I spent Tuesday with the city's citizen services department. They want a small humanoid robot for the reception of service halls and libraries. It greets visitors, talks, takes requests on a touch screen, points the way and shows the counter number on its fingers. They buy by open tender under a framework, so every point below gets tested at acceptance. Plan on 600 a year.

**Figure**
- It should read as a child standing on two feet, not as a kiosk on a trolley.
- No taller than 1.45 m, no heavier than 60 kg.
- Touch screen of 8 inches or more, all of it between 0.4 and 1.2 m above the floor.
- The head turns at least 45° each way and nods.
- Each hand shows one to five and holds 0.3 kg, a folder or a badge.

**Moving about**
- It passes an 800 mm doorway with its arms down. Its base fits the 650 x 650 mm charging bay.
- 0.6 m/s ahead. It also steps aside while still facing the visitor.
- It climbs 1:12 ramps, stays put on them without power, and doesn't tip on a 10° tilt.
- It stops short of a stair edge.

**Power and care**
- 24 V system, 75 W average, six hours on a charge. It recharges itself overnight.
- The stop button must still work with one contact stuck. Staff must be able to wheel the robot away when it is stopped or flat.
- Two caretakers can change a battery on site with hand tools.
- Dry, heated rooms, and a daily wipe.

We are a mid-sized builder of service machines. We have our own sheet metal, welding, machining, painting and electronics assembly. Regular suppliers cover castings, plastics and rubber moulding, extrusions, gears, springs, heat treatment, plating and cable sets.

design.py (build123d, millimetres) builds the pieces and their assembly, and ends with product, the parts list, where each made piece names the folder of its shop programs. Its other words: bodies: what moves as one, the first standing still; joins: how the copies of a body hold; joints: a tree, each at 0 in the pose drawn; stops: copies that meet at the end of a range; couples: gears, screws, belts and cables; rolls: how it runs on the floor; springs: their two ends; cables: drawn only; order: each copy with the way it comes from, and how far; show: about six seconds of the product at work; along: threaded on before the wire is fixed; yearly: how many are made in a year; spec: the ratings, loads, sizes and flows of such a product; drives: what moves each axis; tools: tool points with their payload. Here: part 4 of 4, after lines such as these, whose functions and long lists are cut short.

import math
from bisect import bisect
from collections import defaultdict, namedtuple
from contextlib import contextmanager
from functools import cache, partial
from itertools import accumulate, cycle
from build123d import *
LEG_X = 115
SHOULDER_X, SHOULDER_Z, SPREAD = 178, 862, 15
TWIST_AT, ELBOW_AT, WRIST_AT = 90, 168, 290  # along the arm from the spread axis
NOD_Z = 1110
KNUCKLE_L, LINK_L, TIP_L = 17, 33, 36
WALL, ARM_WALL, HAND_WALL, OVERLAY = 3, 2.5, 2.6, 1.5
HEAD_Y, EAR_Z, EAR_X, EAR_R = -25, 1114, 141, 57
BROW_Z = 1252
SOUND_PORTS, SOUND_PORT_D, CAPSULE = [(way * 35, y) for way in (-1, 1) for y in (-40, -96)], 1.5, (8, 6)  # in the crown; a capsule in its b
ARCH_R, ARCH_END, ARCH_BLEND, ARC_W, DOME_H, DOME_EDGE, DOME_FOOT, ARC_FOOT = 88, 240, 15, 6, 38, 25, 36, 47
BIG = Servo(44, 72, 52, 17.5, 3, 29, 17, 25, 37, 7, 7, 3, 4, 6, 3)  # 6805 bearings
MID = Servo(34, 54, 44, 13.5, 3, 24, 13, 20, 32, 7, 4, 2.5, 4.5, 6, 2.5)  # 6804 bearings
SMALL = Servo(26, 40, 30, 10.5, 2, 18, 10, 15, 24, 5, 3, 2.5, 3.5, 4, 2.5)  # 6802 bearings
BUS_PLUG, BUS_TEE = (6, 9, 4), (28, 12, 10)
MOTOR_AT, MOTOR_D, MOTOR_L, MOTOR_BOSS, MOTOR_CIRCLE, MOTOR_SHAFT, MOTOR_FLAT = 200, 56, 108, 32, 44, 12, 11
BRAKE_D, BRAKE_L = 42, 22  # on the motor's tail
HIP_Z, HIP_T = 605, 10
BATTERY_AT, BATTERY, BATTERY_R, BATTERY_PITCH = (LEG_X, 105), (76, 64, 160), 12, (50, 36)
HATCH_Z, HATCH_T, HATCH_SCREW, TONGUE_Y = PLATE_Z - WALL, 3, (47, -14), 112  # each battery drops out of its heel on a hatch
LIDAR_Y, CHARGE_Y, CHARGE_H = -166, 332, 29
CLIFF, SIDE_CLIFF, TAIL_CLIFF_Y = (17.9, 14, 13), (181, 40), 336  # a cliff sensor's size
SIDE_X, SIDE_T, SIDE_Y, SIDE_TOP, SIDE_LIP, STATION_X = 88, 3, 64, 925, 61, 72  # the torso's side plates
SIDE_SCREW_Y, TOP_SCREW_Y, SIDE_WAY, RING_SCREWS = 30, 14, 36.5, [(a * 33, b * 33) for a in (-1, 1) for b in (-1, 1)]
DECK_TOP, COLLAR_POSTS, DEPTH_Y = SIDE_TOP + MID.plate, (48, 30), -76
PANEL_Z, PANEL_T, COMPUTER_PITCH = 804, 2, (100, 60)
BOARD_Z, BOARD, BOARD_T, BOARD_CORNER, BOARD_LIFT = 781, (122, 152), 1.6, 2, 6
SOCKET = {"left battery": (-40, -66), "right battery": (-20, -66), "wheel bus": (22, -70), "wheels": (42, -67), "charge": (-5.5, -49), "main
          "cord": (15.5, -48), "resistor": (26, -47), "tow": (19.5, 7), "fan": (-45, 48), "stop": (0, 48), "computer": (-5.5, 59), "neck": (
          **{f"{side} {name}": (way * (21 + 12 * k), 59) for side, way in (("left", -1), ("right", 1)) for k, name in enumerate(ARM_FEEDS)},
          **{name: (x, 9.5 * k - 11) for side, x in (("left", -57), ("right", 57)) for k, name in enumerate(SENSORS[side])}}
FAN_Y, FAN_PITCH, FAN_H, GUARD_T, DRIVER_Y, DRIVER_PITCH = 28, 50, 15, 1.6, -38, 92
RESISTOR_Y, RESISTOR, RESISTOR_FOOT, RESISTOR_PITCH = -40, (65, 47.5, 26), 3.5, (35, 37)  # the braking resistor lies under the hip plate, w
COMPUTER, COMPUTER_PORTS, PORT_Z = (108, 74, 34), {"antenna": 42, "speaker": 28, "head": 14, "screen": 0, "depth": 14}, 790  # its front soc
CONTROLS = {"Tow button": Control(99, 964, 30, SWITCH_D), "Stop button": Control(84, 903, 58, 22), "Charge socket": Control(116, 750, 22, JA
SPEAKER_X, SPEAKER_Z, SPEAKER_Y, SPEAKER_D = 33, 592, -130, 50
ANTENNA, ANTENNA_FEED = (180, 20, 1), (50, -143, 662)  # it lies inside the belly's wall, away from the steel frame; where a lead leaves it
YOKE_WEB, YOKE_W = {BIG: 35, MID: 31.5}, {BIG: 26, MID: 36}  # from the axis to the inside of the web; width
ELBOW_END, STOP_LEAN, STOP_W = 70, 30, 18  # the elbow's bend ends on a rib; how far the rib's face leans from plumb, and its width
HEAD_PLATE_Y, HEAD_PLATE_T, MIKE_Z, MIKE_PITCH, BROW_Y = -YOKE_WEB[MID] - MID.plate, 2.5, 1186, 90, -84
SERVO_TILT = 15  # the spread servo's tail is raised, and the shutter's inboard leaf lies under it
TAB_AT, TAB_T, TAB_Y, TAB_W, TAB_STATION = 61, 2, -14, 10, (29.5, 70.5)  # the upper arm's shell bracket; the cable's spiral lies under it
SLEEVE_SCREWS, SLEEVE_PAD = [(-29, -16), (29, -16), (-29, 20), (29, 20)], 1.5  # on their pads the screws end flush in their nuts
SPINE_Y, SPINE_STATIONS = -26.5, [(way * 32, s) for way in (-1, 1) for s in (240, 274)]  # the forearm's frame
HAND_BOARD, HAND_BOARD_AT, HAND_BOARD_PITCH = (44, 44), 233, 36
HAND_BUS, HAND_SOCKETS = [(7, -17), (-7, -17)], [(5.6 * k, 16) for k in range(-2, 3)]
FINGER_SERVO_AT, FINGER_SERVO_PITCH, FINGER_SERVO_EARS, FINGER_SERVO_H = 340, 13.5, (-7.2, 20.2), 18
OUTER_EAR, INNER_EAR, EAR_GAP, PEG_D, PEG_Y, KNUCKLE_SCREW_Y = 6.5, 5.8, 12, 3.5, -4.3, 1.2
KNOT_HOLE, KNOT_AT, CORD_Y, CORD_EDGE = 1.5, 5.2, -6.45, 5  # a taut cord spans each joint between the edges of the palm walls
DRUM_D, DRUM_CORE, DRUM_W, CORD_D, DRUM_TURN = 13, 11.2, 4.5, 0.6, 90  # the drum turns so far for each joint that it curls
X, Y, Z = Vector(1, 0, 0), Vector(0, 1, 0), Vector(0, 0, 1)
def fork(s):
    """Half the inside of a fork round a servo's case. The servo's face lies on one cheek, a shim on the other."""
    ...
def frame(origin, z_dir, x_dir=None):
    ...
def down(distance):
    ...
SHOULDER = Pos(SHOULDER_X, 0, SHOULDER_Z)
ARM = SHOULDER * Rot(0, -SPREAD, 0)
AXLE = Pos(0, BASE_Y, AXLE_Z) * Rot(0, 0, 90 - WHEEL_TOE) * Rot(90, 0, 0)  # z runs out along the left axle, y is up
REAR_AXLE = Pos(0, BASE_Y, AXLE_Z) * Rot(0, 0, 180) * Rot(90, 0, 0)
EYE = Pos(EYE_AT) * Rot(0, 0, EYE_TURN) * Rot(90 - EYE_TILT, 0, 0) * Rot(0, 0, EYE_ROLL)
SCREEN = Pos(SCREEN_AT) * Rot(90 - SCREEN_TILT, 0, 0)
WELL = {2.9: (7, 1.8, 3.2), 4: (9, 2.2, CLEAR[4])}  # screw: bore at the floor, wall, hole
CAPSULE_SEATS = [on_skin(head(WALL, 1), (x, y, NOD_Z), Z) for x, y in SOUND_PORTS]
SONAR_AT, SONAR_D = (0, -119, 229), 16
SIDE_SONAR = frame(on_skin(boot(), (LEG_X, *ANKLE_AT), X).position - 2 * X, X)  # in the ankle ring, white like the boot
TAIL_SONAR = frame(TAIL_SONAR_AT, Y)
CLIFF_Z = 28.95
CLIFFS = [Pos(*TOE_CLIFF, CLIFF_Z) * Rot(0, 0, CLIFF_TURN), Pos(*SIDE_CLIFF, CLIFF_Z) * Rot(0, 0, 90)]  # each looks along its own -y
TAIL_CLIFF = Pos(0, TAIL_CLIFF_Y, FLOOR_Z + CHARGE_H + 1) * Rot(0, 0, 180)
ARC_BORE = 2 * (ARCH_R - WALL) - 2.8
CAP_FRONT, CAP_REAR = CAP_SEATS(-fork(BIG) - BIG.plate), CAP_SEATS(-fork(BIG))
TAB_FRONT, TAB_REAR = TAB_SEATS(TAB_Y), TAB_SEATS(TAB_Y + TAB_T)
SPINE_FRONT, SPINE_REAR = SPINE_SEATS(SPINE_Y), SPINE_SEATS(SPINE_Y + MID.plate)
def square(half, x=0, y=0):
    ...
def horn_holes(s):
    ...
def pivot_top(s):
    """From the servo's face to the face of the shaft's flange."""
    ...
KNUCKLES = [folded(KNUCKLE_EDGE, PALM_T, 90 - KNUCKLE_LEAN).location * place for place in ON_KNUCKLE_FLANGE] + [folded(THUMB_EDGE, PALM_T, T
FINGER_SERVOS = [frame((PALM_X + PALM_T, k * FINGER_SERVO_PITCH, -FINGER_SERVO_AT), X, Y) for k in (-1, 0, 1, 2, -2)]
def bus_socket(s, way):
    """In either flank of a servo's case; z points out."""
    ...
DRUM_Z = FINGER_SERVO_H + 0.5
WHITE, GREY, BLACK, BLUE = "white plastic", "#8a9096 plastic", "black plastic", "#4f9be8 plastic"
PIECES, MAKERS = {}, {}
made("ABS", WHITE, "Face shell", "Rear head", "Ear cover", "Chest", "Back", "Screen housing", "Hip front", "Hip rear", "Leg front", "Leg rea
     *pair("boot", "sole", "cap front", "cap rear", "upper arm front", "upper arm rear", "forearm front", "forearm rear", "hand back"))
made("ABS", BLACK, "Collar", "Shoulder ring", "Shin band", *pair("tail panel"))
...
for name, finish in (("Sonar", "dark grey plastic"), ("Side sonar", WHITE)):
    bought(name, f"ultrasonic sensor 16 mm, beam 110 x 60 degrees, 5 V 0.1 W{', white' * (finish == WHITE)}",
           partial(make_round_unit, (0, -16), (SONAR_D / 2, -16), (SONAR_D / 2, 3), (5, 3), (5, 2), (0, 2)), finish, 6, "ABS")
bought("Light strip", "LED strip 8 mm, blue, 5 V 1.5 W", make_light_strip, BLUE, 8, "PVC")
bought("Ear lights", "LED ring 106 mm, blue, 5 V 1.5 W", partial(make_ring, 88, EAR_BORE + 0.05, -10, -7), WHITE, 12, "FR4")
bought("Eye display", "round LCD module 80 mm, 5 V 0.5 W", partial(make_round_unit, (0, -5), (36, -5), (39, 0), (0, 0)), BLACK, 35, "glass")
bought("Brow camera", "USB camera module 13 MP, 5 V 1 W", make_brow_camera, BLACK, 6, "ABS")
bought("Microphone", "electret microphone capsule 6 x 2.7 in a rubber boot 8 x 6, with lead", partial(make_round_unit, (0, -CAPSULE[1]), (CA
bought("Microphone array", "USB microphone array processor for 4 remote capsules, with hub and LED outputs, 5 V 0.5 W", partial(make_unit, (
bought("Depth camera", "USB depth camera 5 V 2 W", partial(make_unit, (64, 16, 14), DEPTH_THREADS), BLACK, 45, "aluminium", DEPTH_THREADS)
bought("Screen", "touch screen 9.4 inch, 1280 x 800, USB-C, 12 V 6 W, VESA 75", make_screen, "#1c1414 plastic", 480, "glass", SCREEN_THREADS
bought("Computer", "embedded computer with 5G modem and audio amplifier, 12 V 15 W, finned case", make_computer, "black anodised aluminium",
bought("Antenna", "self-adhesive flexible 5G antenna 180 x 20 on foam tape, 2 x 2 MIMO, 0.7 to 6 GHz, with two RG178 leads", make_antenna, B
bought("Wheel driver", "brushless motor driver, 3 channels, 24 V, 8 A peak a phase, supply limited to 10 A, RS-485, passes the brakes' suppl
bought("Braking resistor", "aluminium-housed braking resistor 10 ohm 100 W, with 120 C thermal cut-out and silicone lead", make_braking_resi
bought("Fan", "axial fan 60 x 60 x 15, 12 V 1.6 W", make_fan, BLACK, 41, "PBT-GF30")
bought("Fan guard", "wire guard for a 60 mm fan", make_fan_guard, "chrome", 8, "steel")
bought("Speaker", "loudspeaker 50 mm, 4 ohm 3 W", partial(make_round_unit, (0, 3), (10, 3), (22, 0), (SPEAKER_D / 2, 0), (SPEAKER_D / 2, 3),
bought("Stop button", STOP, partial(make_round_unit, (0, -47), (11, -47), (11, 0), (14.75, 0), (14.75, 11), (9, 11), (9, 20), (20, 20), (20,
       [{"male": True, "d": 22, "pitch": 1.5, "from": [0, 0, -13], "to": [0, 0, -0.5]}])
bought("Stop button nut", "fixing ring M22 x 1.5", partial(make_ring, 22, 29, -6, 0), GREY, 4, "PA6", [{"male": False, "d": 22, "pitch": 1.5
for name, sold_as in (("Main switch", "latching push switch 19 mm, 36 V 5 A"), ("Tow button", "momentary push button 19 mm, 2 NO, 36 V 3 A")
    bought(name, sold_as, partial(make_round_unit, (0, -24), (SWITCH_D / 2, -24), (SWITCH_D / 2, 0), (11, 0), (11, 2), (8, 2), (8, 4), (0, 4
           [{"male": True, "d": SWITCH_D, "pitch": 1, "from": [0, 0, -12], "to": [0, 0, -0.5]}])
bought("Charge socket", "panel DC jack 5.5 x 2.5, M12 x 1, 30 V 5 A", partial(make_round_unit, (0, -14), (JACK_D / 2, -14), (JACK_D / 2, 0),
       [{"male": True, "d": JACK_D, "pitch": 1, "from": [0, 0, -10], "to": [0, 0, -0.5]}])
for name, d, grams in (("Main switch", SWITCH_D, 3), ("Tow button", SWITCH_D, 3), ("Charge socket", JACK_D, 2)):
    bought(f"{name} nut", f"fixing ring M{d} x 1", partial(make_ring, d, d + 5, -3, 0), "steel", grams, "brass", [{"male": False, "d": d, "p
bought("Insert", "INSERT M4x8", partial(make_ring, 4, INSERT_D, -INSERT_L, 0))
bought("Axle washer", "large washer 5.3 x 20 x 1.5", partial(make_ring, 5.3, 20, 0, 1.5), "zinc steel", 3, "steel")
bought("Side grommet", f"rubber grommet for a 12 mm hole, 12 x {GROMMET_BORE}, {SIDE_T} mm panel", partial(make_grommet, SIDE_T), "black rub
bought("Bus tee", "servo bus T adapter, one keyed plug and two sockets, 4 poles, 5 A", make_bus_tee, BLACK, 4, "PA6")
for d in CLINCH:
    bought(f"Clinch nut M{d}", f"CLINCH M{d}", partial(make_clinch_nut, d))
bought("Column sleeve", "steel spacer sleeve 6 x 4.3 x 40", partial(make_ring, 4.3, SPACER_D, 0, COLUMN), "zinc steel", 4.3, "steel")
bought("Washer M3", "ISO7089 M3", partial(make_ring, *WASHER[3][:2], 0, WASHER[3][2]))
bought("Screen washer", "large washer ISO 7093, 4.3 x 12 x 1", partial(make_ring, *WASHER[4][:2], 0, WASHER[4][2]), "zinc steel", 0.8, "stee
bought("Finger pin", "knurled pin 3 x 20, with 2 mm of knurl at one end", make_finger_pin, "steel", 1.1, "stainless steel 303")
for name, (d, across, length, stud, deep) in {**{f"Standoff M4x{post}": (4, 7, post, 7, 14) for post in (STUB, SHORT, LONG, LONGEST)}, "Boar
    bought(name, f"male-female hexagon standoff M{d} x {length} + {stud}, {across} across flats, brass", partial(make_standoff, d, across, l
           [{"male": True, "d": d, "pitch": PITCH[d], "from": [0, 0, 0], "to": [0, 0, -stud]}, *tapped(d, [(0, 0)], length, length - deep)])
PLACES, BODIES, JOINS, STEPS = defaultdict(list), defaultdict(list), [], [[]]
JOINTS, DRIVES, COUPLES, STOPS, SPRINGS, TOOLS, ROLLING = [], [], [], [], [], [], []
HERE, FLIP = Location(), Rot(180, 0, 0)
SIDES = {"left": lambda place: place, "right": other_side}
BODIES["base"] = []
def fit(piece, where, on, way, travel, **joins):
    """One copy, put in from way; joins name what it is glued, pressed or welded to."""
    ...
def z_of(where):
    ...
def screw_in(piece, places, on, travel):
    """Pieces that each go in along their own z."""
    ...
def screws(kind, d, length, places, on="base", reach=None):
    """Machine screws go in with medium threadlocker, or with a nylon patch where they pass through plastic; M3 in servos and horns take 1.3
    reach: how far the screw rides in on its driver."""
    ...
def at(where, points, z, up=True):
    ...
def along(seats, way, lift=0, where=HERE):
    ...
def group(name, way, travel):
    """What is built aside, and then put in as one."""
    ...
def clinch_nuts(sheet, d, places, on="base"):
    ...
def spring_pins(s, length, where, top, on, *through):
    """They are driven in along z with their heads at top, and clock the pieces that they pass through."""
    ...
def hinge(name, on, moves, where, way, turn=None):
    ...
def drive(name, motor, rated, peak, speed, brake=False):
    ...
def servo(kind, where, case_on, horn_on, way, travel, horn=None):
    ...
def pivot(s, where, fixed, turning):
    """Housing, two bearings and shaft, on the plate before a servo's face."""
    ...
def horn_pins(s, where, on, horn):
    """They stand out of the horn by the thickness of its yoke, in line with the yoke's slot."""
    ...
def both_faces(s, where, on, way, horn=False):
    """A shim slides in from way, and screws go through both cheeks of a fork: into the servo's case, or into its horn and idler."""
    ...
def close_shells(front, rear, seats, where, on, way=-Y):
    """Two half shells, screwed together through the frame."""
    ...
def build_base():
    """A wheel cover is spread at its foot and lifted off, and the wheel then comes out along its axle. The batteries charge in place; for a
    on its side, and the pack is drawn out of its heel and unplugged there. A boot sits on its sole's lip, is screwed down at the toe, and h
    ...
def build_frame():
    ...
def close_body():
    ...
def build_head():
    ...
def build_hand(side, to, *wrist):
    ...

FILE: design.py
def build_arm(side, to):
    arm, hand_ = to(ARM), side.title()
    shoulder, upper, sleeve_, fore = (f"{side} {link}" for link in ("shoulder", "upper arm", "sleeve", "forearm"))
    up, out, mirror_ = z_of(arm), z_of(to(ARM * ELBOW_SERVO)), 1 if side == "left" else -1
    spread, twist, elbow, wrist = to(SPREAD_SERVO), arm * down(TWIST_AT), to(ARM * ELBOW_SERVO), to(ARM * WRIST_SERVO)
    spread_horn, elbow_horn = to(SPREAD_CRADLE * Rot(0, 0, SPREAD)), to(ARM * ELBOW_SERVO * Rot(0, 0, 90))
    spread_motor = servo("Spread", spread, shoulder, upper, mirror_ * X, 30, spread_horn)
    both_faces(BIG, spread, shoulder, mirror_ * Plane(spread).x_dir)
    horn_pins(BIG, spread_horn, upper, spread_motor[1])
    with group(f"{side} arm", -up, 50):
        clinch_nuts(fit("Twist disc", twist, sleeve_, up, 0), 3, at(twist, SLEEVE_SCREWS, MID.plate), sleeve_)
        twist_motor = servo("Twist", twist, sleeve_, upper, -up, 12)
        output = pivot(MID, twist, sleeve_, upper)
        bracket = fit("Arm bracket", arm, upper, up, 25)
        stem = fit("Arm stem", arm * down(TAB_AT), upper, up, 10)
        spring_pins(MID, 30, twist, pivot_top(MID) + TAB_T + 2.5, upper, stem, bracket, output, twist_motor[1])
        fit("Shutter", to(ARM * Rot(0, 0, -90)), upper, up, 20, glue=stem)
        shoulder_fork = fit("Shoulder yoke", arm * down(YOKE_WEB[BIG] + BIG.plate) * Rot(0, 0, 90), upper, up, 10)
        spring_pins(MID, 10, arm, -YOKE_WEB[BIG], upper, shoulder_fork, stem)
        screws("ISO4762", 3, 60, at(arm, horn_holes(MID), -YOKE_WEB[BIG]), upper)
        with group(sleeve_, -up, 70):
            fit("Elbow cover upper", arm, sleeve_, -Y, 20, glue=fit("Sleeve", arm, sleeve_, up, 0))
        screws("ISO7380", 3, 8, at(twist, SLEEVE_SCREWS, -ARM_WALL - SLEEVE_PAD, False), sleeve_)
        fit("Yoke", twist * down(MID.depth) * FLIP, sleeve_, -up, 30)
        stop = fit("Elbow stop", arm * down(ELBOW_AT), sleeve_, -up, 40)
        screws("ISO7380", 3, 10, at(twist, square(MID.square), -MID.depth - 2 * MID.plate, False), sleeve_)
        with group(fore, -up, 45):
            seat = to(ARM * HAND_BOARD_SEAT)
            clinch_nuts(fit("Forearm frame", arm, fore, up, 0), 3, at(seat, square(HAND_BOARD_PITCH / 2), -MID.plate, False), fore)
            wrist_motor = servo("Wrist", wrist, fore, f"{side} hand", up, 12)
            output = pivot(SMALL, wrist, fore, f"{side} hand")
            elbow_motor = servo("Hinge", elbow, fore, sleeve_, up, 25, elbow_horn)
            both_faces(MID, elbow, fore, Y)
            horn_pins(MID, elbow_horn, sleeve_, elbow_motor[1])
            fit("Bus tee", to(ARM * ELBOW_TEE), fore, Y, 6, press=elbow_motor[0])  # a push fit in the servo's rear socket; the frame covers the front one
            screw_in("Board standoff", at(seat, square(HAND_BOARD_PITCH / 2), 0), fore, 8)
            fit("Hand board", seat * Pos(0, 0, BOARD_LIFT), fore, Y, 10)
            screws("ISO7380", 3, 6, at(seat, square(HAND_BOARD_PITCH / 2), BOARD_LIFT + BOARD_T), fore)
            build_hand(side, to, output, wrist_motor[1])
        both_faces(MID, elbow_horn, sleeve_, Y, horn=True)
        STOPS.append({"joint": f"{side} elbow", "at": ELBOW_END, "between": [stop, elbow_motor[0]]})
        with group(f"{side} forearm front", -Y, 90):
            fit("Elbow cover lower", arm, fore, -Y, 20, glue=fit(f"{hand_} forearm front", arm, fore, up, 0))
        with group(f"{side} forearm rear", Y, 110):
            fit(f"{hand_} forearm ring", arm, fore, mirror_ * X, 10, glue=fit(f"{hand_} forearm rear", arm, fore, up, 0))
        screws("TAPPING", 2.9, 13, along(SPINE_REAR, Y, WELL[2.9][1], arm), fore)
    both_faces(BIG, spread_horn, upper, up, horn=True)
    close_shells(f"{hand_} cap front", f"{hand_} cap rear", [(mirror_ * x, y, z) for x, y, z in CAP_REAR], to(SHOULDER), shoulder)
    close_shells(f"{hand_} upper arm front", f"{hand_} upper arm rear", TAB_REAR, arm, upper)
    for name, on, moves, where, way, turn, motor, torque, speed in (
            ("spread", shoulder, upper, arm, -mirror_ * Y, (0, 80), spread_motor, (10, 15), 70), ("twist", upper, sleeve_, twist, mirror_ * up, (-80, 80), twist_motor, (4, 6), 90),
            ("elbow", sleeve_, fore, elbow, -mirror_ * out, (0, ELBOW_END), elbow_motor, (4, 6), 90), ("wrist", fore, f"{side} hand", wrist, mirror_ * up, (-80, 80), wrist_motor, (1, 1.5), 120)):
        hinge(f"{side} {name}", on, moves, where, way, turn)
        drive(f"{side} {name}", motor, *torque, speed)


FINGERS = ("index", "middle", "ring", "little", "thumb")
PANEL = frame((0, SIDE_Y, PANEL_Z), Y, -X)
POWER_BOARD = PANEL * Pos(0, BOARD_Z - PANEL_Z, PANEL_T + BOARD_LIFT)
PAN_SERVO = Pos(0, 0, SIDE_TOP) * Rot(0, 0, 180)
NOD_SERVO = frame((fork(MID), 0, NOD_Z), X, -Y)
SPREAD_CRADLE = SHOULDER * frame((0, -fork(BIG), 0), -Y, Z)
SPREAD_SERVO = SPREAD_CRADLE * Rot(0, 0, -SERVO_TILT)
ELBOW_SERVO = frame((fork(MID), 0, -ELBOW_AT), X, -Y)
ELBOW_TEE = ELBOW_SERVO * bus_socket(MID, -1)
WRIST_SERVO = down(WRIST_AT) * Rot(0, 180, 0)
HAND_BOARD_SEAT = frame((0, SPINE_Y + MID.plate, -HAND_BOARD_AT), Y, X)

build_base()
build_frame()
close_body()
build_head()
for side, to in SIDES.items():
    build_arm(side, to)

# Rails, on the power board unless said otherwise:
#   VBAT    24 V, 2 x 20 A    each pack (own fuse, XT60, 7 mm cable of 2 x 2.5 mm2) through its own ideal diode; the dock, or a charger on the socket in the back, charges each through a plain one, with 4 A in all (5 A fuse)
#   VMOT    24 V, 30 A fuse   VBAT through the 30 A relays K1 and K2 in series, one on each NC contact of the stop button; precharged through K3, which falls with K2;
#                             latched off after a stop, watched, and measured by a shunt; from 31.5 V a chopper switches what the drives feed back onto the braking resistor (3.2 A, 4 A fuse)
#   VSW     24 V, 5 A fuse    VBAT through the main switch: converters, and by a 2 A fuse the stop loop with the relays' coils
#   HELD    24 V, 1.1 A       the wheels' brakes: the stop button's first contact and K3 in series, or the tow button, which has VBAT by a 2 A fuse of its own
#   +12V    5 A               step-down converter, 3 A used: fan, and by a 4 A fuse the computer with screen, cameras, head and speakers
#   +5V     3 A               step-down converter, 1.2 A used: controller, sonars, cliff sensors, dock receiver, lidar and light strips
#   +6V     3 A, each hand    step-down converter on the hand board, behind a 2 A fuse: finger servos, and a 5 V regulator for its controller
# Drivers, inputs and their cables:
#   3 wheel motors (8 A peak), Hall sensors and brakes  wheel driver, one 7 mm cable each; it has VMOT by a 10 A fuse (XT30, 6 mm cable of 2 x 1.5 mm2), and RS-485 and the brakes' 0.9 A by a 4 mm lead
#   swing (3 A peak), spread (3 A)                      drivers and encoders in the servos; each has a 4 mm bus cable (4 x 0.34 mm2: VMOT, RS-485), a 4 A fuse and a 5 A plug of its own
#   twist, elbow, wrist and hand board (3.4 A in all)   the same, chained on a third cable of each arm, looped at each joint; a tee on the elbow servo passes it on
#   head turn and nod (1.2 A peak)                      the same, on the neck's cable with a 2 A fuse
#   5 finger servos a hand (0.6 A peak)                 hand board, which measures their current; a flat 3-wire lead each
#   sonars, cliff sensors, dock receiver, lidar, lights controller of the power board, 3 mm leads up the legs
#   stop button, main switch, tow button, charge socket power board; these four leads hang in loops, so that the back shell can be taken off and unplugged
#   fan, charging contacts, braking resistor            power board
#   antenna                                             the computer's modem, by two coaxial leads in service loops
#   screen, depth camera, speakers, head harness        computer, each by a service loop; the microphone array reads the four capsules, and passes USB and 5 V on to brow camera, eye displays and ear lights
# Without VMOT the wheels' brakes fall in, and the arms' servos short their windings, so that a raised arm sinks slowly.
# While the tow button is held the robot can be wheeled away, stopped, switched off or flat: it shuts down with 5 % left in its packs.
# The controller holds the base to 2 m/s2, and to 0.7 m/s straight ahead: it then stops in 160 mm with 50 ms to react, and each toe's cliff sensor looks 205 mm ahead on the track of its wheel,
# at whatever angle an edge lies. In a curve, sideways and back it allows 0.3 m/s, which takes 40 mm.
# Downhill, as a tilt sensor on the power board tells it, it holds 0.6 m/s and brakes at 1.2 m/s2, which takes 180 mm.
# Backing up a ramp, with its face downhill, it also speeds up at no more than 1.2 m/s2.
# Standing on a level floor it keeps the brakes lifted, and the wheels yield to a push of 30 N, so that it rolls away before it tips.
# It holds swing and spread to the torque of their load plus 1.5 N m; and the elbow to its load plus 1 N m from 50 degrees on, where its opening narrows, up to the stop at 70.
# Every cable is sheathed and has a return core of its own. Plugs, the ties that hold cables to the frame, and the wrap that guards them
# in the slots of hip plate, deck and twist disc are not drawn
CABLES = []


def into_socket(name, d):
    """Straight into a plug at the power board's lower edge, or in a bow into an upright one: round the panel's top edge, or over the board."""
    (x, y), r = SOCKET[name], 3.8 * d
    way, rise = {"main switch": Y, "charge": X}.get(name, -Y), 5 + max(y + 11, 0) / 4
    bow = lambda way, rise, turn: [*(way * r * (1 - math.cos(math.radians(a))) + Z * (rise + r * math.sin(math.radians(a))) for a in range(turn, -1, -45)), Z * 0.5]
    if "battery" in name or name == "wheels":
        points = [Vector(0, -24, 4.5), Vector(0, 0, 4.5)]
    elif y > 50:
        points = [Vector(0, 2 * r, -12), *bow(Y, 5, 180)]
    else:
        points = [Vector(0, -80 - y, rise + r)] * (abs(x) > 40) + bow(way, rise, 90)
    return [("base", (POWER_BOARD * Pos(x, y, BOARD_T) * Pos(point)).position) for point in points]


def cable(d, *runs, sides=("left",), finish="black rubber", socket=None):
    """Each run is a body, a frame and points in it, given for the left side; {} in a name stands for the side."""
    for side in sides:
        stops = [(on.format(side), SIDES[side](where * Pos(*point)).position) for on, where, *points in runs for point in points] + (into_socket(socket.format(side), d) if socket else [])
        spots = [spot for _, spot in stops]
        ways = [(b - a).normalized() for a, b in zip(spots, spots[1:])]
        CABLES.append({"d": d, "finish": finish, "through": [[on, list(spot), list((a + b).normalized())] for (on, spot), a, b in zip(stops, ways[:1] + ways, ways + ways[-1:])]})


def fixed(*points):
    return ("base", HERE, *points)


def up_leg(lane):
    """Up the inner side of the leg column and behind the hip plate."""
    y = 12 + 5 * lane
    return (84, y, 230), (84, y, 260), (84, y, 380), (84, y, 500), (76, y + 18, 550), (60, 77 + 3 * lane, 602), (56, 86 + 2.5 * lane, 670)


def along_tail(lane, z):
    """Round the rear wheel, and through the tail's notch into the boot."""
    return (58, 296, z), (76, 274, z), (82, 242, z), (70, 200, z + 1), (46, 156, z), (24, 104, z), (18, 60, z), (20, 30, z + 1), (36, 20, z + 3), (56, 22, z + 14), (72, 12 + 5 * lane, 120), *up_leg(lane)


def coil(r, xs, turns):
    """Points round an axis along x, at so many degrees from the top."""
    return [(x, r * math.sin(math.radians(a)), r * math.cos(math.radians(a))) for x, a in zip(xs, turns)]


def tee_end(way):
    """Out of one of the bus tee's two sockets."""
    return [(way * (BUS_TEE[0] / 2 + out), 0, BUS_TEE[2] / 2) for out in (-3, 1)]


def from_computer(port, turn, drift=6):
    """Out of a front socket and so many degrees round a hanging loop, which lets the panel come out by 150 with the lead plugged."""
    x, r = COMPUTER_PORTS[port], 35
    return (x, COMPUTER_Y + 4, PORT_Z), (x, COMPUTER_Y - 12, PORT_Z), *((x + drift * a / turn, -18 - r * math.sin(math.radians(a)), PORT_Z - r + r * math.cos(math.radians(a))) for a in range(0, turn + 1, 45))


BOTH, RIGHT, POWER = tuple(SIDES), ("right",), "red rubber"
DRIVER_TOP, COMPUTER_Y, COMPUTER_TOP = HIP_Z + HIP_T + 26, SIDE_Y - COMPUTER[2], PANEL_Z + COMPUTER[1] / 2
JACK, TOW = CONTROLS["Charge socket"], CONTROLS["Tow button"]

# feet and legs
SERVICE_LOOP = [(LEG_X + 28 * math.cos(math.radians(a)), 100 + 28 * math.sin(math.radians(a)), 210 + a / 18) for a in range(45, 541, 45)]  # long enough to draw the battery out
BATTERY_WAY = (LEG_X + 26, 84, HATCH_Z + BATTERY[2]), (LEG_X + 28, 95, 204), *SERVICE_LOOP, (92, 76, 256), (98, 66, 290), (99, 66, 380), (99, 62, 500), (96, 74, 550), (72, 108, 594)
cable(7, fixed(*BATTERY_WAY, (46, 108, 630), (40, 86, 664)), finish=POWER, socket="left battery")
cable(7, fixed(*BATTERY_WAY, (36, 114, 620), (-4, 102, 640), (-18, 84, 666)), sides=RIGHT, finish=POWER, socket="right battery")
cable(7, ("base", AXLE, (0, MOTOR_D / 2 - 1, MOTOR_AT - MOTOR_L + 8), (0, 52, MOTOR_AT - MOTOR_L + 6)),
      fixed((80, -12, 190), (82, -8, 380), (82, -8, 500), (72, -10, 545), (48, -8, 585), (45, -6, 620), (46, 2, 655), (44, -4, 676), (38, -22, 684), (31, -39, 674), (29, -44, 656), (29, -44, DRIVER_TOP)), sides=BOTH)
cable(7, ("base", REAR_AXLE, (-9, -10, MOTOR_AT - MOTOR_L - BRAKE_L)), fixed((9, 62, 61), (13, 34, 56), (30, 12, 55), (54, 8, 61), (72, 6, 95), (81, 3, 180), (82, 2, 380), (82, 1, 500), (73, -1, 545), (52, 0, 585),
                                                                              (48, 1.5, 620), (50, 11, 664), (45, 4, 690), (33, -15, 699), (21, -33, 688), (16, -40, 664), (16, -40, DRIVER_TOP)))
cable(3, fixed((LEG_X, -103, SONAR_AT[2]), (LEG_X - 4, -84, SONAR_AT[2]), (96, -30, 200), (88, 2, 200), *up_leg(0)), sides=BOTH, socket="{} sonar")
cable(3, ("base", CLIFFS[0], (0, 4, CLIFF[2]), (0, 6, 21)), fixed((90, -136, 70), (84, -90, 120), (70, -20, 150), (76, 14, 180), *up_leg(1)), sides=BOTH, socket="{} cliff")
cable(3, ("base", AXLE, (0, ARC_BORE / 2 - 1.5, ARCH_END - 3), (0, 81, 222), (0, 80, 180), (0, 82, 130)), fixed((90, 0, 170), (87, 19, 192), *up_leg(2)), sides=BOTH, socket="{} light")
cable(3, ("base", SIDE_SONAR, (0, 0, -16), (0, 0, -26)), fixed((146, 48, 198), (112, 58, 186), (91, 48, 192), (85, 33, 208), *up_leg(3)), sides=BOTH, socket="{} side sonar")
cable(3, fixed((SIDE_CLIFF[0] - 3, SIDE_CLIFF[1], CLIFF_Z + CLIFF[2]), (175, 42, 62), (150, 54, 100), (108, 56, 136), (82, 42, 176), *up_leg(4)), sides=BOTH, socket="{} side cliff")
cable(3, fixed((0, LIDAR_Y + 19, 45), (0, -85, 45), (4, -40, 48), (14, -4, 50), (34, 4, 52), (56, 8, 60), (74, 28, 110), *up_leg(5)), sides=RIGHT, socket="lidar")
cable(3, ("base", TAIL_SONAR, (0, 0, -16)), fixed((6, 308, 106), (22, 302, 76), (38, 301, 54), *along_tail(5, 48)), socket="tail sonar")
cable(3, fixed((12, CHARGE_Y - 15, 48), (30, 304, 45), *along_tail(6, 44)), socket="dock")
cable(3, ("base", TAIL_CLIFF, (0, CLIFF[1] / 2, 6)), fixed((6, 312, 74), (24, 303, 58), (40, 300, 51), *along_tail(6, 49)), sides=RIGHT, socket="tail cliff")
cable(4, fixed((12, CHARGE_Y - 15, 48), (30, 304, 46), *along_tail(7, 44.5)[:-1], (46, 100, 670), (41, 98, 712), (29, 99, 729)), sides=RIGHT, finish=POWER, socket="charge")

# torso
cable(6, fixed((0, -38, DRIVER_TOP), (1, -34, 666), (8, -12, 680), (22, 24, 670), (36, 56, 658), (41, 74, 670)), sides=RIGHT, finish=POWER, socket="wheels")
cable(4, fixed((10, -26, DRIVER_TOP), (10, -22, 658), (12, 0, 664), (18, 60, 668), (22, 90, 684)), sides=RIGHT, socket="wheel bus")
cable(3, fixed((0, FAN_Y + 30, HIP_Z + HIP_T + 9), (6, 68, 630), (22, 88, 654), (40, 102, 682)), socket="fan")
cable(4, fixed((-RESISTOR[0] / 2, RESISTOR_Y, HIP_Z - 12), (-42, -35, 589), (-50, -23, 589), (-51, -8, 597), (-50, 0, 611), (-54, 8, 641), (-49, 40, 667), (-32, 82, 687), (-26, 91, 705)), finish=POWER, socket="resistor")
cable(4, fixed((-4, JACK.y - 14, JACK.z + 2), (-15, 100, 765), (-18, 102, 789), (-31, 104, 797), (-49, 107, 786), (-52, 106, 751), (-50, 106, 718), (-39, 103, 687), (-19, 96, 691)), finish=POWER, socket="cord")
cable(3, fixed((0, TOW.y - 24, TOW.z), (-7, 68, 957), (-19, 65, 946), (-36, 72, 921), (-42, 96, 869), (-41, 98, 801), (-45, 99, 768), (-34, 94, 756), (-22, 90, 764)), socket="tow")
cable(4, fixed((4, 96, 721), (18, 102, 740), (36, 106, 780), (38, 106, 826), (33, 106, 838), (22, 105, 842), (11, 104, 838), (6, 102, 824)), finish=POWER, socket="main switch")
cable(3, fixed((0, 46, 892), (0, 47, 878), (1, 60, 866), (2, 84, 864), (12, 103, 850), (28, 107, 820), (29, 107, 770), (25, 107, 760), (15, 108, 756), (5, 108, 760), (1, 108, 770)), sides=RIGHT, socket="stop")
cable(4, fixed((8, 38, COMPUTER_TOP), (8, 38, 853), (7, 45, 866)), socket="computer")
cable(5, fixed(*from_computer("screen", 360), (5, -60, 796), (0, -112, 816)), ("base", SCREEN, (0, 0, -16), (0, 0, ARM_WALL)))
cable(3, fixed(*from_computer("depth", 360), (18, -44, 812), (8, -52, 872), (0, -55, 912), (0, -57, 929), (0, DEPTH_Y + 8, DECK_TOP + 9)))
cable(3, fixed(*from_computer("speaker", 450, 8), (36, -62, 720), (SPEAKER_X, -80, 670), (SPEAKER_X, -92, 612), (SPEAKER_X, SPEAKER_Y + 20, SPEAKER_Z)), sides=BOTH)
cable(1.8, fixed(*from_computer("antenna", 450, 8), (50, -62, 720), (50, -84, 682), (50, -118, 664), ANTENNA_FEED), sides=BOTH)

# neck and head
cable(4, fixed((15, -21, 903), (22, -20, 902), (31, -12, 897), (30, 10, 884), (14, 44, 871)), sides=RIGHT, socket="neck")
cable(4, fixed((15, -21, 903), (23, -19, 903), (31, -8, 903), (28, 12, 904), (14, 28, 911), (6, 30, 926), (6, 31, 950)), ("neck", HERE, (18, 22, 990), (8, 28, 1030), (0, 34, 1068), (0, 28, 1084), (0, 15, 1089)))
cable(5, fixed(*from_computer("head", 270, 7), (20, 20, 800), (12, 24, 850), (7, 29, 900), (6, 30, 926), (6, 31, 950)), ("neck", HERE, (20, 20, 990), (25, 20, 1018), (52, 24, 1044), (54, 14, 1074), (41, 4, 1094), (39, 0, NOD_Z)),
      ("head", HERE, (37, -6, 1140), (30, -20, 1164), (28, -30, MIKE_Z - 7)), sides=RIGHT)
cable(3, ("head", HERE, (0, -30, MIKE_Z + 7), (0, -31, 1210), (0, -50, 1240), (0, BROW_Y + 4, BROW_Z - 2)))
cable(3, ("head", HERE, (16, -30, MIKE_Z - 7), (18, -24, 1166), (32, -22, 1152), (46, -36, 1146), (52, -90, 1134)), ("head", EYE, (0, 0, -30), (0, 0, -WALL - 5)), sides=BOTH)
cable(3, ("head", HERE, (34, -26, MIKE_Z), (44, -16, 1180), (80, -14, 1168), (112, -22, 1162), (EAR_X - 10, HEAD_Y, EAR_Z + 47)), sides=BOTH)
for x, seat in zip((30, 24), CAPSULE_SEATS[2:]):
    cable(1.5, ("head", HERE, (x, -30, MIKE_Z + 7), (x, -31, 1208)), ("head", seat, (0, 0, -22), (0, 0, -CAPSULE[1])), sides=BOTH)

# arms: a turn of slack round the swing bearing, through the spread and elbow axes, a spiral round the twist bearing, and a turn round the wrist
SPREAD_LOOP, LOWER_LOOP = coil(48, range(-77, -65, 2), range(60, 360, 50)), coil(48, range(-72, -58, 2), range(60, 400, 50))
GROMMET_Z = SHOULDER_Z + SIDE_WAY
# The spiral lies on the twist disc, under bracket and wells. Like a clock spring it closes to radius 29 and opens to 40, between the housing's 23 and the shells' 44
TWIST_SPIRAL = [(r * math.sin(math.radians(a)), r * math.cos(math.radians(a)), -s) for a, r, s in zip(range(225, 676, 45), (35, 37, 37, 36, 35, 34, 33, 32, 31, 31, 32), (83.5,) * 6 + (82, 80, 79, 79, 79))]
cable(4, fixed((62, 20, SHOULDER_Z - 25), (61, 29, 838), (58, 39, 846), (50, 47, 861)), sides=BOTH, socket="{} swing")
cable(4, ("{} shoulder", SPREAD_SERVO * bus_socket(BIG, 1), (0, 0, -3), (0, 0, 4)), ("{} shoulder", SHOULDER, (-21, 0, 44), (-31, -1, 51), (-43, -3, 51), (-60, -12, 42), *SPREAD_LOOP[:2:-1]), ("base", SHOULDER, *SPREAD_LOOP[2::-1]),
      fixed((103, 29, 901), (105, 13, 903), (100, 5, 901), (89, 2.1, GROMMET_Z), (77, 3, GROMMET_Z), (56, 16, 895), (38, 42, 878)), sides=BOTH, socket="{} spread")
cable(4, ("{} sleeve", ARM, (15, 21, -112), (26, 15, -113), (33, 2, -113), (29, -16, -109), (15, -29, -99), (2, -32, -90), (-9, -31, -85), *TWIST_SPIRAL[:6]),
      ("{} upper arm", ARM, *TWIST_SPIRAL[6:], (-7, 34, -76), (10, 31, -70), (17, 20, -65), (16, 11, -58), (15, 9, -49), (16, 14, -39), (18, 24, -31), (17, 32, -24), (12, 39, -14)),
      ("{} shoulder", SHOULDER, (-17, 41, 9), (-35, 38, 19), (-52, 29, 34), *LOWER_LOOP[:2:-1]), ("base", SHOULDER, *LOWER_LOOP[2::-1]),
      fixed((112, 26, 900), (113, 9, 902), (106, 0, 900), (92, -2.1, GROMMET_Z), (77, -2, GROMMET_Z), (52, 10, 896), (27, 40, 878)), sides=BOTH, socket="{} lower arm")
cable(4, ("{} sleeve", ARM, (-15, 21, -112), (-24, 17, -117), (-34, 11, -128), (-40, 4, -151)), ("{} forearm", ARM, (-35, 11, -179), (-25, 19, -187)), ("{} forearm", ARM * ELBOW_TEE, *tee_end(-1)[::-1]), sides=BOTH)
cable(4, ("{} forearm", ARM * ELBOW_TEE, *tee_end(1)), ("{} forearm", ARM, (28, 23, -196), (31, 22, -208), (22, 18, -219), (11, 10, -219)),
      ("{} forearm", ARM * HAND_BOARD_SEAT, (*HAND_BUS[0], 24), (*HAND_BUS[0], BOARD_LIFT + BOARD_T + 0.5)), sides=BOTH)
cable(3, ("{} forearm", ARM * HAND_BOARD_SEAT, (*HAND_BUS[1], BOARD_LIFT + BOARD_T + 0.5), (*HAND_BUS[1], 20)), ("{} forearm", ARM, (-12, 8, -228), (-24, 15, -248), (-27, 18, -263), (-21, 18, -273), (-11, 18, -275)), sides=BOTH)
for k, (middle, servo_) in enumerate(zip(HAND_SOCKETS, FINGER_SERVOS)):
    lane, y, r = 2 * k - 11, servo_.position.Y, 40 - 1.5 * k
    wrap = [(r * math.sin(math.radians(a)), r * math.cos(math.radians(a)), -296 - a / 45) for a in range(45, 316, 45)]
    cable(1.3, ("{} forearm", ARM * HAND_BOARD_SEAT, (*middle, BOARD_LIFT + BOARD_T + 0.5), (*middle, 24)), ("{} forearm", ARM, (2 * k - 2, 26, -253), (2 * k + 6, r, -278), *wrap[:3]),
          ("{} hand", ARM, *wrap[3:], (lane - 4, 36, -305), (lane, 31 if y > 20 else 28, -312), *[(lane, v, -318) for v in (20, 0) if v > y + 8], (lane, y + 2.5, -319), (lane, y, FINGER_SERVO_H - FINGER_SERVO_AT)),
          sides=BOTH, finish="orange rubber")

# Braided polyethylene cords curl the fingers, knotted at drum and tip; each servo's zero takes up its cord's slack.
# A joint takes 9.2 mm of cord, which the drum winds in 90 degrees; 30 of the servo's 300 are left for stretch. The wrap is drawn as it lies with the finger straight
for finger, servo_, root in zip(FINGERS, FINGER_SERVOS, KNUCKLES):
    links, wound = 1 if finger == "thumb" else 2, (DRUM_CORE + CORD_D) / 2
    joints = [ARM * root * Pos(0, 0, KNUCKLE_L + k * LINK_L) for k in range(links + 1)]
    cable(CORD_D, (f"{{}} {finger} drum", ARM * servo_ * Pos(0, 0, DRUM_Z + DRUM_W / 2), *[(wound * math.cos(math.radians(a)), wound * math.sin(math.radians(a)), 0) for a in (135, 90, 45)]),
          ("{} hand", ARM * servo_ * Pos(0, 0, DRUM_Z + DRUM_W / 2), (wound, 0, 0), (wound, -8, 0)), ("{} hand", ARM * root, (0, PEG_Y, -7), (0, PEG_Y, -2), (0, PEG_Y, 4), (0, CORD_Y, KNUCKLE_L - CORD_EDGE)),
          *[(f"{{}} {finger} {k}", where, (0, CORD_Y, CORD_EDGE), (0, CORD_Y, LINK_L - CORD_EDGE)) for k, where in enumerate(joints[:-1], 1)],
          (f"{{}} {finger} {links + 1}", joints[-1], (0, CORD_Y, CORD_EDGE), (0, -4.5, TIP_L - 16), (0, -5.4, TIP_L - 12.5), (0, -8, TIP_L - 12)), sides=BOTH, finish=WHITE)


def copies(piece):
    shape = MAKERS[piece]()
    return [where * shape for where in PLACES[piece]]


if __name__ == "__main__":
    assembly = Compound(children=[
        *copies("Face shell"),  # Face shell
        *copies("Rear head"),  # Rear head
        *copies("Ear cover"),  # Ear cover
        *copies("Chest"),  # Chest
        *copies("Back"),  # Back
        *copies("Screen housing"),  # Screen housing
        *copies("Hip front"),  # Hip front
        *copies("Hip rear"),  # Hip rear
        *copies("Leg front"),  # Leg front
        *copies("Leg rear"),  # Leg rear
        *copies("Wheel cover"),  # Wheel cover
        *copies("Tail"),  # Tail
        *copies("Sleeve"),  # Sleeve
        *copies("Shutter"),  # Shutter
        *copies("Left boot"),  # Left boot
        *copies("Right boot"),  # Right boot
        *copies("Left sole"),  # Left sole
        *copies("Right sole"),  # Right sole
        *copies("Left cap front"),  # Left cap front
        *copies("Right cap front"),  # Right cap front
        *copies("Left cap rear"),  # Left cap rear
        *copies("Right cap rear"),  # Right cap rear
        *copies("Left upper arm front"),  # Left upper arm front
        *copies("Right upper arm front"),  # Right upper arm front
        *copies("Left upper arm rear"),  # Left upper arm rear
        *copies("Right upper arm rear"),  # Right upper arm rear
        *copies("Left forearm front"),  # Left forearm front
        *copies("Right forearm front"),  # Right forearm front
        *copies("Left forearm rear"),  # Left forearm rear
        *copies("Right forearm rear"),  # Right forearm rear
        *copies("Left hand back"),  # Left hand back
        *copies("Right hand back"),  # Right hand back
        *copies("Collar"),  # Collar
        *copies("Shoulder ring"),  # Shoulder ring
        *copies("Shin band"),  # Shin band
        *copies("Left tail panel"),  # Left tail panel
        *copies("Right tail panel"),  # Right tail panel
        *copies("Elbow cover upper"),  # Elbow cover upper
        *copies("Elbow cover lower"),  # Elbow cover lower
        *copies("Left palm"),  # Left palm
        *copies("Right palm"),  # Right palm
        *copies("Left ankle ring"),  # Left ankle ring
        *copies("Right ankle ring"),  # Right ankle ring
        *copies("Left forearm ring"),  # Left forearm ring
        *copies("Right forearm ring"),  # Right forearm ring
        *copies("Eye window"),  # Eye window
        *copies("Collar window"),  # Collar window
        *copies("Ear ring"),  # Ear ring
        *copies("Light arc"),  # Light arc
        *copies("Knuckle"),  # Knuckle
        *copies("Finger link"),  # Finger link
        *copies("Fingertip"),  # Fingertip
        *copies("Cord drum"),  # Cord drum
        *copies("Base plate"),  # Base plate
        *copies("Battery hatch"),  # Battery hatch

        *copies("Motor bracket"),  # Motor bracket
        *copies("Hip plate"),  # Hip plate
        *copies("Left side plate"),  # Left side plate
        *copies("Right side plate"),  # Right side plate
        *copies("Column flange"),  # Column flange
        *copies("Leg column"),  # Leg column
        *copies("Board panel"),  # Board panel
        *copies("Shoulder cradle"),  # Shoulder cradle
        *copies("Neck cradle"),  # Neck cradle
        *copies("Head plate"),  # Head plate
        *copies("Arm bracket"),  # Arm bracket
        *copies("Twist disc"),  # Twist disc
        *copies("Deck"),  # Deck
        *copies("Forearm frame"),  # Forearm frame
        *copies("Left hand frame"),  # Left hand frame
        *copies("Right hand frame"),  # Right hand frame
        *copies("Yoke"),  # Yoke
        *copies("Shoulder yoke"),  # Shoulder yoke
        *copies("Shoulder housing"),  # Shoulder housing
        *copies("Twist housing"),  # Twist housing
        *copies("Wrist housing"),  # Wrist housing
        *copies("Shoulder shaft"),  # Shoulder shaft
        *copies("Twist shaft"),  # Twist shaft
        *copies("Wrist shaft"),  # Wrist shaft
        *copies("Shoulder spacer"),  # Shoulder spacer
        *copies("Twist spacer"),  # Twist spacer
        *copies("Wrist spacer"),  # Wrist spacer
        *copies("Arm stem"),  # Arm stem
        *copies("Neck post"),  # Neck post
        *copies("Elbow stop"),  # Elbow stop
        *copies("Spread case shim"),  # Spread case shim
        *copies("Spread idler shim"),  # Spread idler shim
        *copies("Hinge case shim"),  # Hinge case shim
        *copies("Hinge idler shim"),  # Hinge idler shim
        *copies("Finger spring"),  # Finger spring
        *copies("Power board"),  # Power board
        *copies("Hand board"),  # Hand board
        *copies("Swing servo"),  # Swing servo
        *copies("Swing servo horn"),  # Swing servo horn
        *copies("Spread servo"),  # Spread servo
        *copies("Spread servo horn"),  # Spread servo horn
        *copies("Twist servo"),  # Twist servo
        *copies("Twist servo horn"),  # Twist servo horn
        *copies("Hinge servo"),  # Hinge servo
        *copies("Hinge servo horn"),  # Hinge servo horn
        *copies("Wrist servo"),  # Wrist servo
        *copies("Wrist servo horn"),  # Wrist servo horn
        *copies("Bearing 6805 outer ring"),  # Bearing 6805 outer ring
        *copies("Bearing 6805 inner ring"),  # Bearing 6805 inner ring
        *copies("Bearing 6804 outer ring"),  # Bearing 6804 outer ring
        *copies("Bearing 6804 inner ring"),  # Bearing 6804 inner ring
        *copies("Bearing 6802 outer ring"),  # Bearing 6802 outer ring
        *copies("Bearing 6802 inner ring"),  # Bearing 6802 inner ring
        *copies("Finger servo"),  # Finger servo
        *copies("Finger servo spline"),  # Finger servo spline
        *copies("Wheel motor"),  # Wheel motor
        *copies("Wheel motor shaft"),  # Wheel motor shaft
        *copies("Omni wheel"),  # Omni wheel
        *copies("Battery"),  # Battery
        *copies("Lidar"),  # Lidar
        *copies("Charging contacts"),  # Charging contacts
        *copies("Cliff sensor"),  # Cliff sensor
        *copies("Sonar"),  # Sonar
        *copies("Side sonar"),  # Side sonar
        *copies("Light strip"),  # Light strip
        *copies("Ear lights"),  # Ear lights
        *copies("Eye display"),  # Eye display
        *copies("Brow camera"),  # Brow camera
        *copies("Microphone"),  # Microphone
        *copies("Microphone array"),  # Microphone array
        *copies("Depth camera"),  # Depth camera
        *copies("Screen"),  # Screen
        *copies("Computer"),  # Computer
        *copies("Antenna"),  # Antenna
        *copies("Wheel driver"),  # Wheel driver
        *copies("Braking resistor"),  # Braking resistor
        *copies("Fan"),  # Fan
        *copies("Fan guard"),  # Fan guard
        *copies("Speaker"),  # Speaker
        *copies("Stop button"),  # Stop button
        *copies("Stop button nut"),  # Stop button nut
        *copies("Main switch"),  # Main switch
        *copies("Main switch nut"),  # Main switch nut
        *copies("Tow button"),  # Tow button
        *copies("Tow button nut"),  # Tow button nut
        *copies("Charge socket"),  # Charge socket
        *copies("Charge socket nut"),  # Charge socket nut
        *copies("Insert"),  # Insert
        *copies("Axle washer"),  # Axle washer
        *copies("Side grommet"),  # Side grommet
        *copies("Bus tee"),  # Bus tee
        *copies("Clinch nut M3"),  # Clinch nut M3
        *copies("Clinch nut M4"),  # Clinch nut M4
        *copies("Column sleeve"),  # Column sleeve
        *copies("Washer M3"),  # Washer M3
        *copies("Screen washer"),  # Screen washer
        *copies("Finger pin"),  # Finger pin
        *copies("Standoff M4x25"),  # Standoff M4x25
        *copies("Standoff M4x50"),  # Standoff M4x50
        *copies("Standoff M4x80"),  # Standoff M4x80
        *copies("Standoff M4x100"),  # Standoff M4x100
        *copies("Board standoff"),  # Board standoff
        *copies("Cap screw M8x16"),  # Cap screw M8x16
        *copies("Button screw M5x12"),  # Button screw M5x12
        *copies("Button screw M6x12"),  # Button screw M6x12
        *copies("Button screw M4x16"),  # Button screw M4x16
        *copies("Button screw M4x10"),  # Button screw M4x10
        *copies("Button screw M4x20"),  # Button screw M4x20
        *copies("Button screw M5x16"),  # Button screw M5x16
        *copies("Button screw M4x25"),  # Button screw M4x25
        *copies("Button screw M4x8"),  # Button screw M4x8
        *copies("Cap screw M3x35"),  # Cap screw M3x35
        *copies("Countersunk screw M3x35"),  # Countersunk screw M3x35
        *copies("Cap screw M3x6"),  # Cap screw M3x6
        *copies("Button screw M3x6"),  # Button screw M3x6
        *copies("Spring pin 3x36"),  # Spring pin 3x36
        *copies("Button screw M6x10"),  # Button screw M6x10
        *copies("Cap screw M3x30"),  # Cap screw M3x30
        *copies("Spring pin 2.5x30"),  # Spring pin 2.5x30
        *copies("Button screw M3x8"),  # Button screw M3x8
        *copies("Button screw M3x10"),  # Button screw M3x10
        *copies("Cap screw M4x50"),  # Cap screw M4x50
        *copies("Button screw M4x12"),  # Button screw M4x12
        *copies("Spring pin 2.5x10"),  # Spring pin 2.5x10
        *copies("Cap screw M3x60"),  # Cap screw M3x60
        *copies("Cap screw M2x25"),  # Cap screw M2x25
        *copies("Spring pin 2.5x22"),  # Spring pin 2.5x22
        *copies("Cap screw M2x4"),  # Cap screw M2x4
        *copies("Cap screw M2x5"),  # Cap screw M2x5
        *copies("Tapping screw 2.9x13"),  # Tapping screw 2.9x13
        *copies("Spring pin 3x10"),  # Spring pin 3x10
    ])

product = {
    "name": "UU reception robot",
    "yearly": 600,
    "pieces": PIECES,
    "bodies": dict(BODIES),
    "joins": JOINS,
    "joints": JOINTS,
    "drives": DRIVES,
    "couples": COUPLES,
    "stops": STOPS,
    "springs": SPRINGS,
    "tools": TOOLS,
    "rolls": {"along": [0, -1, 0], "wheels": ROLLING[:2]},  # it also moves sideways and turns on the spot; straight ahead, the rear wheel runs on its rollers alone
    "cables": CABLES,
    "order": STEPS[0],
    "show": [{"move": {"roll": 200, "head turn": 25, "head nod": 8}, "seconds": 1.2},
             {"move": {"right swing": 60, "right spread": 25, "right elbow": 65, "right wrist": 70, "head turn": -20, "head nod": -8}, "seconds": 1.4},
             {"move": {"right twist": 30, "left swing": 30, "left spread": 15, "left elbow": 60, "left wrist": -60}, "seconds": 0.8},
             {"move": {"right twist": -30, "left twist": -25, "left thumb": 25, **{f"left {finger}": 195 for finger in FINGERS[1:4]}}, "seconds": 0.8},
             {"move": {"right twist": 0, "head nod": 15, "left index": 145, "right thumb": 50, **{f"right {finger}": 155 for finger in FINGERS[:4]}}, "seconds": 0.8},
             {"move": {"roll": 0, **{drive_["joint"]: 0 for drive_ in DRIVES if "wheel" not in drive_["joint"]}}, "seconds": 1.5}],
    "spec": {"grams": 50000, "size": [None, None, 1280], "volts": 24, "watts": 75, "run_hours": 6},
}
